We maintain spin rinse dryers that rinse wafers with deionized water and dry them with hot nitrogen.
We need a replacement drum: the stationary chamber, closed at the back, that the machine's door seals.

1. Volume is 120 a year. Aim for USD 3,500 each, with no more than USD 10,000 of tooling.
2. The clear opening is 300 mm. The carrier needs the full bore for the first 200 mm behind the sealing face.
3. The door is flat. A V-band clamps it to a 343 mm rim, 6 mm thick at the edge, with its back sloping 15° inward to 321 mm. The band reaches 11 mm behind the sealing face. The O-ring is AS568-453 (304.2 x 6.99 mm) and must stay in the drum with the door off.
4. The drum hangs from a 10 mm frame plate behind it, with four M8 clearance holes on a 66 mm circle, 45° to the vertical, and a 26 mm supply hole 16 mm above the axis. The sealing face may stand 340 mm from the plate at most. The axis tips 2° down towards the mouth.
5. Supply is a 3/8 inch tube at 1.7 to 2.4 bar. Pass 5.5 to 8.5 L/min of water, and at least 150 normal L/min of nitrogen at 2.1 bar. Do not aim the feed at the carrier. Leave 60 mm between its outlet and the wall for wiping.
6. Two 1/2 inch waste lines meet the drum 25 mm behind the sealing face: one at the bottom, one 20° clockwise, looking in. Either alone must carry the feed below 0.03 bar in the chamber. No pool may stand deeper than 2 mm.
7. If both waste lines block, the drum must keep its shape at 2.4 bar.
8. Service is at 15 to 90 °C. Wetted surfaces are Ra 0.4 µm or finer, with no wetted thread, sealant or grease. Lines must come off and go back with spanners.
9. One person fits it: 12 kg at most. A 150 N push on the rim, feed or connections must bend nothing permanently.

**Design reasoning**

**What really loads a drum that holds almost no pressure**

In normal service the chamber sees 0.03 bar, which is nothing. Two other cases size the metal. With both waste lines blocked, the full 2.4 bar reaches the chamber. With the door off, the drum hangs from its back while someone leans on the rim with 150 N. The rim is 308 mm from the mounting face, so the push alone gives 150 x 0.308 = 46 N m. With the drum's own weight that is about 60 N m.

Hot deionized water and the polish point to stainless steel. I choose 316L throughout the weldment, because its low carbon protects the welds from corrosion. Its yield is about 170 MPa cold and 145 MPa at 90 °C.

**One drawn can, or a welded drum**

A can drawn in one piece would have no girth weld. But a can 300 mm across and 285 mm deep needs a blank of √(300² + 4 x 300 x 285) = 657 mm. That is a ratio of 2.2, beyond one draw in stainless, so it needs two sets of dies. The tooling limit and 120 a year rule that out. I weld a rolled shell to a turned flange and a spun end.

One thickness for shell and end would simplify the girth weld. At 5 mm, though, the shell grows from 3.8 kg to about 9.6 kg and the drum to about 15 kg, over the 12 kg limit. The shell is therefore 2 mm, where hoop stress in the blocked case is 0.24 x 151 / 2 = 18 MPa. Bending beside the flange comes on top and is not worked out yet. Only the end is 5 mm.

**An end that is nearly flat but carries everything**

A flat plate welded at the corner puts the weld where bending is highest and leaves a sharp inside corner to polish. I spin the end instead, with a 10 mm inside knuckle and a 16 mm skirt, so the weld sits on a straight wall. The crown radius is 2,400 mm.

Taken as a flat clamped plate, 5 mm gives 0.75 x 0.24 x (147/5)² = 156 MPa when blocked. The crown and the boss should bring that to about 120 MPa, an estimate still to be tested. The same sum at 3 mm gives 432 MPa. The skirt is flush with the shell outside, and its edge is bevelled inside to the shell's 2 mm.

**A groove that holds its own ring**

The sealing face stands upright, so a loose O-ring would fall out. The groove's inner wall is 314 mm across and stretches the 304.2 mm ring by 3%. At 5.2 mm deep the groove squeezes the ring 24%, and the ring fills about 76% of it. The flat lands on both sides meet the door metal to metal, so the band cannot over-squeeze the ring.

The flange is 9 mm long. Its back has a 3 mm socket that centres and rounds the rolled shell. It is turned from a forged ring. Groove, face and taper are cut after the shell is welded on, so that weld's distortion is machined away.

**Feeding from behind without hitting the carrier**

The supply arrives behind the end, straight at the carrier. A baffle would turn it, but adds edges that hold water. I use one tube with a right-angle bend that points down at the bottom wall. Its front stands 62 mm from the boss, which leaves 223 mm of clear bore. Its tip is 79 mm from the axis, 71 mm short of the wall.

The bend radius is 38 mm, three diameters. At five diameters the tube would stand 25.5 mm further forward and leave only 198 mm of clear bore, under the 200 asked for.

The tube is 12.7 mm with a 2.1 mm wall. A 150 N push at the tip, in the worst direction, acts 110 mm from the root: 16.5 N m on a section modulus of 161 mm³ is 103 MPa. A 1.24 mm wall gives 142 MPa, too close to the hot yield of 145.

**One hole that sets the flow**

A 3 mm orifice in the boss drops the supply pressure before the chamber. With a discharge coefficient of 0.8, water flow is 0.8 x 7.07 mm² x √(2p/ρ): 6.3 L/min at 1.7 bar and 7.4 at 2.4. Nitrogen is choked; at 2.1 bar and 90 °C about 175 normal L/min passes.

The orifice is drilled 2 mm below the inlet's axis. On the axis, its lower edge would lie (9.2 - 3) / 2 = 3.1 mm above the bottom of the connector's bore, and that much water could stand behind it. Drilled lower, it leaves 3.1 - 2 = 1.1 mm.

The boss is also the mount. Its 86 mm collar takes four blind M8 threads, 12 mm deep, so no thread reaches the wetted side. The upper bolts carry about 60 / (2 x 0.0467) = 640 N each. The off-centre inlet lets the drum fit the plate only with its drain down.

**Drains that leave no sill**

Pipe threads would need sealant in the water. I buy twin-ferrule compression connectors with weld ends, in 316L: two for 1/2 inch tube and one for 3/8 inch. They seal on a cone ahead of the thread. Nuts and ferrules come in matching sets.

The bottom port is the drain. The other, 150 x (1 - cos 20°) = 9 mm higher, is the overflow. At 7.4 L/min, water runs through one 10.4 mm bore at 1.45 m/s and, taking 1.5 velocity heads, loses about 0.016 bar; nitrogen at 2.4 bar loses about 0.018.

The stubs end flush with the bore. Left 2 mm proud, the drain would hold a pool of more than 2 mm.

**Order of welding and finishing**

1. Weld the shell into the flange, inside and behind, then finish the flange.
2. Clamp the flange to a flat chill plate and weld in the port stubs from inside.
3. Weld the boss into the end from both sides, then the tube and the inlet connector into their seats.
4. Align the tube with the drain and weld the girth seam.
5. Cap the connectors. Polish, electropolish, passivate, rinse and leak test.
6. Fit ferrules and nuts finger tight.

**Check against the brief**

1. Price: not costed. The rolled shell, spun end and catalogue fittings serve it, and no press dies are needed. The tooling, such as the former for spinning the end, isn't costed either. Both need quotes before release, against the USD 3,500 and the USD 10,000.
2. Opening and clear bore: met, 300 mm and 223 mm.
3. Door: met. Rim and taper follow the band, and the ring is held by stretch. A port nut's corner clears the band by only 1.2 mm, so the waste lines must be made up with the band off. The stubs are welded in after the lands are cut, so the lands' flatness is to be tested.
4. Mount: met, with the sealing face 308 mm from the plate. The inlet's spanner hexagon starts 3 mm behind the plate.
5. Feed: water 6.3 to 7.4 L/min and nitrogen 175 normal L/min by calculation, to be tested. The outlet gap is met at 71 mm. Cold nitrogen at 2.4 bar can reach about 220 normal L/min, more than is asked for.
6. Waste: 0.018 bar at the fitting by calculation, to be tested with the lines attached. Pool depth is met in the chamber while the drain is open, with about 1 mm left between drain and door. It is missed if only the overflow is open, when at least 7 mm stands below the lip of its bore. The brief fixes both ports, so before release the buyer must say whether that pool is acceptable while the drain is blocked. In the inlet it is met, with 1.1 mm left behind the orifice. Water can also creep between the inner land and the door, which needs wiping.
7. Blocked at 2.4 bar: to be tested. I estimate 120 MPa in the end and up to 140 in the flange, close to the hot yield. Neither figure covers the 2 mm shell beside the flange, which bends because the band holds the rim about 15 mm outside the wall. That stress must be worked out before release, and the shell thickened there if it passes yield. Door and band are not covered, and the door then takes 0.24 x π/4 x 333² = 21 kN. Before release both must be tested for that load. Safe opening of a blocked drum is missed: once the band is undone, nothing holds the door against that force. The band needs a second catch that lets the door vent before it comes free. Before release this has to be worked out on the machine's own door and band: the catch must let the door move out past the ring's 1.7 mm of squeeze and hold it there against the 21 kN. The model doesn't have it.
8. Surfaces: Ra to be tested. The boss's duller turned face and the bores of the tube and connectors are the doubtful ones. The face must be given a polish, and the bores ordered at 0.4 µm. No thread, sealant or grease is wetted, and the lines come off with spanners: met.
9. Mass: met, under 10 kg. Push: by calculation the tube is at 103 MPa and the inlet connector at about 30. The end, at an estimated 40 MPa, and the thin shell around the port stubs are to be tested.

design.py (build123d, millimetres) builds the pieces and their assembly, and ends with product, the parts list, where each made piece names the folder of its shop programs. Its other words: bodies: what moves as one, the first standing still; joins: how the copies of a body hold; order: each copy with the way it comes from, and how far; stands: false if it is held, hung or bolted down; mounted: what a wall, door or bench holds; part_of: the larger machine; yearly: how many are made in a year; spec: the ratings, loads, sizes and flows of such a product.

FILE: design.py
"""Spin rinse dryer drum: an electropolished 316L weldment with a feed tube and two side ports."""
from math import cos, radians, sin, sqrt, tan
from types import SimpleNamespace

from build123d import *


# The round pieces are built about z, which runs from the mouth to the closed end.
BORE = 300
WALL = 2
R_IN = BORE / 2
R_OUT = R_IN + WALL
SLIP = 0.2  # play on the diameter of a spigot in a drilled or milled hole
SHEET_PLAY = 0.6  # the same in rolled or spun sheet
EDGE = 0.4

# Rim flange. The door's O-ring, AS568-453 (304.2 x 6.99), is stretched 3% into the face groove, which holds it, and squeezed 24%.
FLANGE_D, FLANGE_L = 343, 9
GROOVE_ID, GROOVE_OD, GROOVE_DEPTH, GROOVE_R = 314, 333, 5.2, 0.8
RIM_T, CLAMP_ANGLE = 6, 15  # taper for the door's sheet V-band, which is 22 wide at most to pass the port nuts
TAPER_R = FLANGE_D / 2 - (FLANGE_L - RIM_T) / tan(radians(CLAMP_ANGLE))
SOCKET_AT, SOCKET_R = 6, R_OUT + SHEET_PLAY / 2  # a socket in the back rounds, centres and stops the shell

# Shell; angles count anticlockwise from 3 o'clock, looking into the mouth
GIRTH_AT = 256
SHELL_L = GIRTH_AT - SOCKET_AT
PORT_AT = 25
PORTS_ANGLE, PORT_PITCH = 231, 20
PORT_ANGLES = (PORTS_ANGLE - PORT_PITCH / 2, PORTS_ANGLE + PORT_PITCH / 2)
SEAM_ANGLE, SEAM_GAP = PORTS_ANGLE - 90, 0.1

DISH_T = 5  # it carries the drum, and does not bulge if both ports are blocked
DISH_R = R_OUT - DISH_T
SKIRT, BEVEL_L, KNUCKLE_R, CROWN_R = 16, 3, 10, 2400
BOSS_HOLE = 80
CROWN_CENTRE = SKIRT - sqrt((CROWN_R - KNUCKLE_R) ** 2 - (DISH_R - KNUCKLE_R) ** 2)

# Centre boss
BOSS_D = BOSS_HOLE - SHEET_PLAY
LIP_W, LIP_H, LIP_R, LIP_ROOT = 6, 2.5, 1.5, 0.5
TUBE_OFFSET = 16
COLLAR_D, COLLAR_T = 86, 17  # its back bolts to the machine's frame, where a 26 hole for the off-centre inlet keys it
BOSS_T = DISH_T + COLLAR_T
BOLTS, BOLT_CIRCLE, BOLT_START = 4, 66, 45  # square to the drain port
BOLT_D, BOLT_PITCH, BOLT_DEPTH = 8, 1.25, 12  # M8, blind
CORE_D, CORE_DEPTH, DRILL_POINT = 6.8, 16, 140
SEAT_DEPTH, WELD_PREP = 1.5, 1  # seats that stop the tube in front and the inlet connector behind
ORIFICE_D = 3  # meters the feed to 7.4 l/min of water at 2.41 bar, which either port alone drains at 0.016 bar
ORIFICE_DROP = 2  # from the inlet's axis toward the drain, so that little water stands behind the orifice

# Bent tube, 1/2 inch
TUBE_D = 12.7
TUBE_WALL = 2.1  # 0.083 inch, to bear a hand's push on the free tip
TUBE_ANGLE = PORT_ANGLES[1]
BEND_R, TUBE_REACH, TUBE_EDGE = 38, 95, 0.2
TUBE_HEIGHT = 56  # leaves the bender a straight end to grip

# Catalogue twin-ferrule connectors with a pipe weld end
PITCH, CONE_ANGLE, HEX_CHAMFER = 1.27, 20, 30
RELIEF_W, RELIEF_DEPTH, FERRULE_NOSE = 2.5, 1, 0.2
PORT = SimpleNamespace(  # 1/2 inch tube, thread 3/4-20 UNEF; its 3/8 inch pipe end is cut back to length
    nut=22.2, nut_l=17.5, nut_lip=3, weld_d=17.1, weld_bore=12.5,
    socket=12.85, socket_l=12.7, bore=10.4, cone=15.4, thread=19.05, end_l=12,
    hex=20.6, hex_l=6, weld_l=7, weld_bore_l=7, ferrule=17, front=4, back=3.2)
INLET = SimpleNamespace(  # 3/8 inch tube, thread 9/16-20 UN; 1/4 inch pipe end
    nut=17.5, nut_l=14.2, nut_lip=2.2, weld_d=13.7, weld_bore=9.2,
    socket=9.65, socket_l=9.4, bore=7.1, cone=11.7, thread=14.29, end_l=12,
    hex=15.9, hex_l=6, weld_l=14.5, weld_bore_l=14, ferrule=12.6, front=2.8, back=2.4)
PORT_HOLE = PORT.weld_d + SLIP
NUT_TURNS = (0, 30)  # where each port nut comes finger tight

UP = (Align.CENTER, Align.CENTER, Align.MIN)
DOWN = (Align.CENTER, Align.CENTER, Align.MAX)


def make_rim_flange():
    with BuildPart() as flange:
        with BuildSketch(Plane.XZ) as section:
            Polygon((R_IN, 0), (FLANGE_D / 2, 0), (FLANGE_D / 2, RIM_T), (TAPER_R, FLANGE_L),
                    (SOCKET_R, FLANGE_L), (SOCKET_R, SOCKET_AT), (R_IN, SOCKET_AT), align=None)
            with Locations((GROOVE_ID / 2, 0)):
                Rectangle((GROOVE_OD - GROOVE_ID) / 2, GROOVE_DEPTH, align=Align.MIN, mode=Mode.SUBTRACT)
            fillet(section.vertices().group_by(Axis.Y)[1], GROOVE_R)
            chamfer(section.vertices().group_by(Axis.Y)[0] + section.vertices().group_by(Axis.X)[-1].sort_by(Axis.Y)[-1:], EDGE)
        revolve(axis=Axis.Z)
    return flange.part


def port_hole(angle):
    """Where a port meets the inside of the shell; z points outward."""
    return Rot(0, 0, SEAM_ANGLE - angle) * Pos(R_IN, 0, PORT_AT - SOCKET_AT) * Rot(0, 90, 0)


def make_shell():
    """The lengthwise butt weld lies on +x."""
    with BuildPart() as shell:
        with BuildSketch():
            Circle(R_OUT)
            Circle(R_IN, mode=Mode.SUBTRACT)
            with Locations((R_IN, 0)):
                Rectangle(4 * WALL, SEAM_GAP, mode=Mode.SUBTRACT)
        extrude(amount=SHELL_L)
        with Locations(*[port_hole(angle) for angle in PORT_ANGLES]):
            Cylinder(PORT_HOLE / 2, 4 * WALL, mode=Mode.SUBTRACT)
    return shell.part


def crown_z(r, offset=0):
    """Height of the crown over the dish's rim at radius r; offset is 0 inside and DISH_T outside."""
    return CROWN_CENTRE + sqrt((CROWN_R + offset) ** 2 - r**2)


def dish_line(offset):
    """Crown, knuckle and skirt, from the centre hole to the rim."""
    knuckle = (DISH_R - KNUCKLE_R) * (CROWN_R + offset) / (CROWN_R - KNUCKLE_R)
    with BuildLine() as line:
        crown = RadiusArc((BOSS_HOLE / 2, crown_z(BOSS_HOLE / 2, offset)), (knuckle, crown_z(knuckle, offset)), CROWN_R + offset)
        RadiusArc(crown @ 1, (DISH_R + offset, SKIRT), KNUCKLE_R + offset)
        Line((DISH_R + offset, SKIRT), (DISH_R + offset, 0))
    return line.wire()


def make_dished_end():
    inside, outside = dish_line(0), dish_line(DISH_T)
    with BuildPart() as dish:
        with BuildSketch(Plane.XZ):
            with BuildLine():
                add([inside, outside])
                Line(inside @ 0, outside @ 0)
                Line(inside @ 1, outside @ 1)
            make_face()
            Polygon((DISH_R, 0), (R_IN, 0), (DISH_R, BEVEL_L), align=None, mode=Mode.SUBTRACT)  # down to the shell's thickness
        revolve(axis=Axis.Z)
    return dish.part


def make_centre_boss():
    """The wetted face is z = 0; the collar lies behind the dish."""
    with BuildPart() as boss:
        with BuildSketch(Plane.XZ) as section:
            Polygon((0, 0), (BOSS_D / 2 - LIP_W, 0), (BOSS_D / 2 - LIP_W, -LIP_H), (BOSS_D / 2, -LIP_H), (BOSS_D / 2, DISH_T),
                    (COLLAR_D / 2, DISH_T), (COLLAR_D / 2, BOSS_T), (0, BOSS_T), align=None)
            fillet(section.vertices().group_by(Axis.X)[1].sort_by(Axis.Y)[-1], LIP_ROOT)
            fillet(section.vertices().group_by(Axis.Y)[0], LIP_R)
            chamfer(section.vertices().group_by(Axis.X)[-1], EDGE)
        revolve(axis=Axis.Z)
        for face, d in ((Pos(-TUBE_OFFSET, 0) * Rot(180, 0, 0), TUBE_D), (Pos(-TUBE_OFFSET, 0, BOSS_T), INLET.weld_d)):
            seat = (d + SLIP) / 2
            with Locations(face):
                Hole(seat, SEAT_DEPTH)
                Cone(seat, seat + WELD_PREP, WELD_PREP, align=DOWN, mode=Mode.SUBTRACT)
        with Locations((ORIFICE_DROP - TUBE_OFFSET, 0)):
            Hole(ORIFICE_D / 2)
        with Locations((0, 0, BOSS_T)), PolarLocations(BOLT_CIRCLE / 2, BOLTS, BOLT_START):
            CounterSinkHole(BOLT_D / 2, BOLT_D / 2 + EDGE, BOLT_DEPTH, counter_sink_angle=90)
            Hole(CORE_D / 2, CORE_DEPTH)
    return boss.part


def make_bent_tube():
    """It passes the boss's face at the origin and points along +x."""
    with BuildPart() as tube:
        with BuildLine(Plane.XZ):
            FilletPolyline((0, SEAT_DEPTH), (0, -TUBE_HEIGHT), (TUBE_REACH, -TUBE_HEIGHT), radius=BEND_R)
        with BuildSketch(Plane.XY.offset(SEAT_DEPTH)):
            Circle(TUBE_D / 2)
            Circle(TUBE_D / 2 - TUBE_WALL, mode=Mode.SUBTRACT)
        sweep()
        chamfer([end.outer_wire().edge() for end in tube.faces().filter_by(GeomType.PLANE)], TUBE_EDGE)
    return tube.part


def body_length(fit):
    return fit.end_l + fit.hex_l + fit.weld_l


def cone_depth(fit, d):
    """How far inside the fitting's mouth its cone has the diameter d."""
    return (fit.cone - d) / 2 / tan(radians(CONE_ANGLE))


def hexagon(flats, top, length):
    """A spanner hexagon below z = top, its corners chamfered at both ends."""
    drop = flats / 2 * tan(radians(HEX_CHAMFER))
    with BuildPart() as blank:
        with BuildSketch(Plane.XY.offset(top)):
            RegularPolygon(flats / 2, 6, major_radius=False)
        extrude(amount=-length)
        for face, way in ((top, -1), (top - length, 1)):
            with BuildSketch(Plane.XZ):
                Polygon((flats / 2, face), (flats, face), (flats, face + way * drop), align=None)
            revolve(axis=Axis.Z, mode=Mode.SUBTRACT)
    return blank.part


def fitting_body(fit):
    """A bought weld-on compression body: its cone opens at z = 0, its weld end points to -z."""
    length, grip = body_length(fit), hexagon(fit.hex, -fit.end_l, fit.hex_l)
    with BuildPart() as body:
        Cylinder(fit.thread / 2, fit.end_l - RELIEF_W, align=DOWN)
        chamfer(body.edges().sort_by(Axis.Z)[-1], PITCH / 2)
        Cylinder(fit.thread / 2 - RELIEF_DEPTH, fit.end_l, align=DOWN)
        add(grip)
        with Locations((0, 0, -fit.end_l - fit.hex_l)):
            Cylinder(fit.weld_d / 2, fit.weld_l, align=DOWN)
        with BuildSketch(Plane.XZ):  # cone, tube socket with its stop, passage
            Polygon((0, 0), (fit.cone / 2, 0), (fit.socket / 2, -cone_depth(fit, fit.socket)), (fit.socket / 2, -fit.socket_l),
                    (fit.bore / 2, -fit.socket_l), (fit.bore / 2, fit.weld_bore_l + (fit.weld_bore - fit.bore) / 2 - length),
                    (fit.weld_bore / 2, fit.weld_bore_l - length), (fit.weld_bore / 2, -length), (0, -length), align=None)
        revolve(axis=Axis.Z, mode=Mode.SUBTRACT)
    return body.part


def make_port_stub():
    return fitting_body(PORT)


def make_inlet_connector():
    return fitting_body(INLET)


# Bought ferrules and nuts, finger tight, about the mouth of their fitting; the cam faces between the ferrules are drawn flat
def make_front_ferrule(fit):
    nose = fit.socket + 2 * FERRULE_NOSE
    with BuildPart() as ferrule:
        with BuildSketch(Plane.XZ):
            Polygon((fit.socket / 2, -cone_depth(fit, nose)), (nose / 2, -cone_depth(fit, nose)), (fit.ferrule / 2, -cone_depth(fit, fit.ferrule)),
                    (fit.ferrule / 2, fit.front), (fit.socket / 2, fit.front), align=None)
        revolve(axis=Axis.Z)
    return ferrule.part


def make_back_ferrule(fit):
    with BuildPart() as ferrule:
        with BuildSketch(Plane.XY.offset(fit.front)):
            Circle(fit.ferrule / 2)
            Circle(fit.socket / 2, mode=Mode.SUBTRACT)
        extrude(amount=fit.back)
    return ferrule.part


def nut_top(fit):
    return fit.front + fit.back + fit.nut_lip


def make_nut(fit):
    blank = hexagon(fit.nut, nut_top(fit), fit.nut_l)
    with BuildPart() as nut:
        add(blank)
        Hole(fit.socket / 2)
        with Locations((0, 0, nut_top(fit) - fit.nut_l)):
            Cylinder((fit.ferrule + SLIP) / 2, fit.nut_l - fit.nut_lip, align=UP, mode=Mode.SUBTRACT)
            Cylinder(fit.thread / 2, fit.nut_l - fit.nut_lip - fit.back, align=UP, mode=Mode.SUBTRACT)
    return nut.part


def on_axis(depth, angle=0):
    """A place on the drum's axis behind the flange face, which looks to -y: z into the drum, x toward the angle."""
    return Location(Plane((0, depth, FLANGE_D / 2), x_dir=(cos(radians(angle)), 0, sin(radians(angle))), z_dir=(0, 1, 0)))


SHELL = on_axis(SOCKET_AT, SEAM_ANGLE)
# The stubs end flush with the bore, to drain it; their flats lie along the drum, so that a backing spanner slides on from behind.
PORTS = [SHELL * port_hole(angle) * Pos(0, 0, body_length(PORT)) for angle in PORT_ANGLES]
BOSS = on_axis(GIRTH_AT + crown_z(BOSS_HOLE / 2, DISH_T) - DISH_T, TUBE_ANGLE)
TUBE_ROOT = BOSS * Pos(-TUBE_OFFSET, 0)
INLET_END = TUBE_ROOT * Pos(0, 0, BOSS_T - SEAT_DEPTH + body_length(INLET))

if __name__ == "__main__":
    assembly = Compound(children=[
        SHELL * make_shell(),  # Shell-1
        on_axis(0) * make_rim_flange(),  # Rim flange-1
        on_axis(GIRTH_AT) * make_dished_end(),  # Dished end-1
        BOSS * make_centre_boss(),  # Centre boss-1
        TUBE_ROOT * make_bent_tube(),  # Bent tube-1
        *[port * make_port_stub() for port in PORTS],  # Port stub
        *[port * make_front_ferrule(PORT) for port in PORTS],  # Port front ferrule
        *[port * make_back_ferrule(PORT) for port in PORTS],  # Port back ferrule
        *[port * Rot(0, 0, turn) * make_nut(PORT) for port, turn in zip(PORTS, NUT_TURNS)],  # Port nut
        INLET_END * make_inlet_connector(),  # Inlet connector-1
        INLET_END * make_front_ferrule(INLET),  # Inlet front ferrule-1
        INLET_END * make_back_ferrule(INLET),  # Inlet back ferrule-1
        INLET_END * make_nut(INLET),  # Inlet nut-1
    ])

MATERIAL = "stainless steel 316L"
SUPPLY_BAR, CHAMBER_BAR = 2.41, 0.03  # the supply drops across the orifice; the ports, drain and overflow, take no valve
HAND_N = 150
FRONT, BACK = [0, -1, 0], [0, 1, 0]
NUT_SET = ("front ferrule", "back ferrule", "nut")


def made(folder, finish="polished stainless steel"):
    return {"folder": folder, "material": MATERIAL, "finish": finish}


def bought(name, **more):
    return {"bought": name, "material": "stainless steel 316", "finish": "stainless steel", **more}


def thread(fit, male):
    start, end = (0, RELIEF_W - fit.end_l) if male else (nut_top(fit) - fit.nut_l, fit.front)
    return [{"male": male, "d": fit.thread, "pitch": PITCH, "from": [0, 0, start], "to": [0, 0, end]}]


def point(place, x=0, z=0):
    return list((place * Pos(x, 0, z)).position)


def outward(place):
    return list(Plane(place).z_dir)


def put(copy, way, travel=30):
    return {"put": [copy], "from": way, "travel": travel}


product = {
    "name": "Spin rinse dryer drum",
    "yearly": 120,
    "part_of": "spin rinse dryer",
    "stands": False,
    "mounted": ["Centre boss-1"],
    "pieces": {
        "Shell": made("shell"),
        "Rim flange": made("rim_flange"),
        "Dished end": made("dished_end"),
        "Centre boss": made("centre_boss", "stainless steel"),
        "Bent tube": made("bent_tube"),
        "Port stub": bought("weld connector, 1/2 inch tube to 3/8 inch pipe", material=MATERIAL, threads=thread(PORT, True)),
        "Inlet connector": bought("weld connector, 3/8 inch tube to 1/4 inch pipe", material=MATERIAL, threads=thread(INLET, True)),
        "Port nut": bought("compression nut for 1/2 inch tube, 3/4-20", threads=thread(PORT, False)),
        "Port front ferrule": bought("front ferrule for 1/2 inch tube"),
        "Port back ferrule": bought("back ferrule for 1/2 inch tube"),
        "Inlet nut": bought("compression nut for 3/8 inch tube, 9/16-20", threads=thread(INLET, False)),
        "Inlet front ferrule": bought("front ferrule for 3/8 inch tube"),
        "Inlet back ferrule": bought("back ferrule for 3/8 inch tube"),
    },
    "bodies": {"drum": ["Shell-1"]},  # the nuts turn only when a line is fitted, 1 1/4 turns past finger tight
    "joins": [  # continuous TIG under argon, as is the shell's own lengthwise seam, so no gap stays open; weld metal is not drawn
        ["Rim flange-1", "Shell-1", "weld"],  # at the socket's floor inside, blended, and a 1.5 fillet behind; face, groove and taper are cut afterwards
        ["Dished end-1", "Shell-1", "weld"],  # butt, full penetration
        ["Centre boss-1", "Dished end-1", "weld"],  # fillets round the lip inside and the collar outside
        ["Bent tube-1", "Centre boss-1", "weld"],  # fused down to the seat's floor, under a 2 mm fillet
        ["Inlet connector-1", "Centre boss-1", "weld"],  # likewise
        ["Port stub-1", "Shell-1", "weld"],  # from inside, through the whole wall, and dressed flush
        ["Port stub-2", "Shell-1", "weld"],
    ],
    "order": [
        {"put": ["Shell-1"]},
        put("Rim flange-1", FRONT),
        *[put(f"Port stub-{n}", outward(port)) for n, port in enumerate(PORTS, 1)],
        {"group": "end", "steps": [{"put": ["Dished end-1"]}, put("Centre boss-1", BACK), put("Bent tube-1", FRONT, 60), put("Inlet connector-1", BACK)]},
        put("@end", BACK, 60),
        # the weldment is polished, passivated and leak tested, its connectors' cones and threads capped, before the nuts go on
        *[put(f"Port {part}-{n}", outward(port)) for n, port in enumerate(PORTS, 1) for part in NUT_SET],
        *[put(f"Inlet {part}-1", BACK) for part in NUT_SET],
    ],
    "spec": {
        "size": [FLANGE_D, round(point(INLET_END, z=nut_top(INLET))[1]), FLANGE_D],
        "grams": 9200,
        "bar": CHAMBER_BAR,
        "range_c": [15, 90],
        "meets": ["deionized water", "N2"],
        "wetted": ["Shell-1", "Rim flange-1", "Dished end-1", "Centre boss-1", "Bent tube-1", "Port stub-1", "Port stub-2", "Inlet connector-1",
                   "Port front ferrule-1", "Port front ferrule-2", "Inlet front ferrule-1"],
        "mates": [["Rim flange-1", "band clamp flange 343 with groove for O-ring AS568-453", point(on_axis(0)), FRONT],
                  *[[f"Port stub-{n}", "twin-ferrule compression 1/2", point(port), outward(port)] for n, port in enumerate(PORTS, 1)],
                  ["Inlet connector-1", "twin-ferrule compression 3/8", point(INLET_END), BACK],
                  ["Centre boss-1", f"{BOLTS} x M{BOLT_D} on PCD {BOLT_CIRCLE}", point(BOSS, z=BOSS_T), BACK]],
        "loads": [{"in": "Shell-1", "bar": SUPPLY_BAR}, {"in": "Dished end-1", "bar": SUPPLY_BAR},  # if both ports are blocked
                  {"in": "Bent tube-1", "bar": SUPPLY_BAR}, {"in": "Inlet connector-1", "bar": SUPPLY_BAR},
                  {"on": "Rim flange-1", "newtons": HAND_N, "way": [0, 0, -1], "at": point(on_axis(0, 90), FLANGE_D / 2)},
                  {"on": "Bent tube-1", "newtons": HAND_N, "way": BACK, "at": point(TUBE_ROOT, TUBE_REACH, -TUBE_HEIGHT)},
                  {"on": "Inlet connector-1", "newtons": HAND_N, "way": [0, 0, -1], "at": point(INLET_END)},
                  {"on": "Port stub-1", "newtons": HAND_N, "way": BACK, "at": point(PORTS[0])}],
        "flows": [{"of": "water", "bar": SUPPLY_BAR, "bore": ORIFICE_D, "in": point(INLET_END, z=-1), "out": point(TUBE_ROOT, TUBE_REACH - 1, -TUBE_HEIGHT)},
                  *[{"of": "water", "bar": CHAMBER_BAR, "bore": 10, "in": point(port, z=1 - body_length(PORT)), "out": point(port, z=-1)} for port in PORTS]],
    },
}
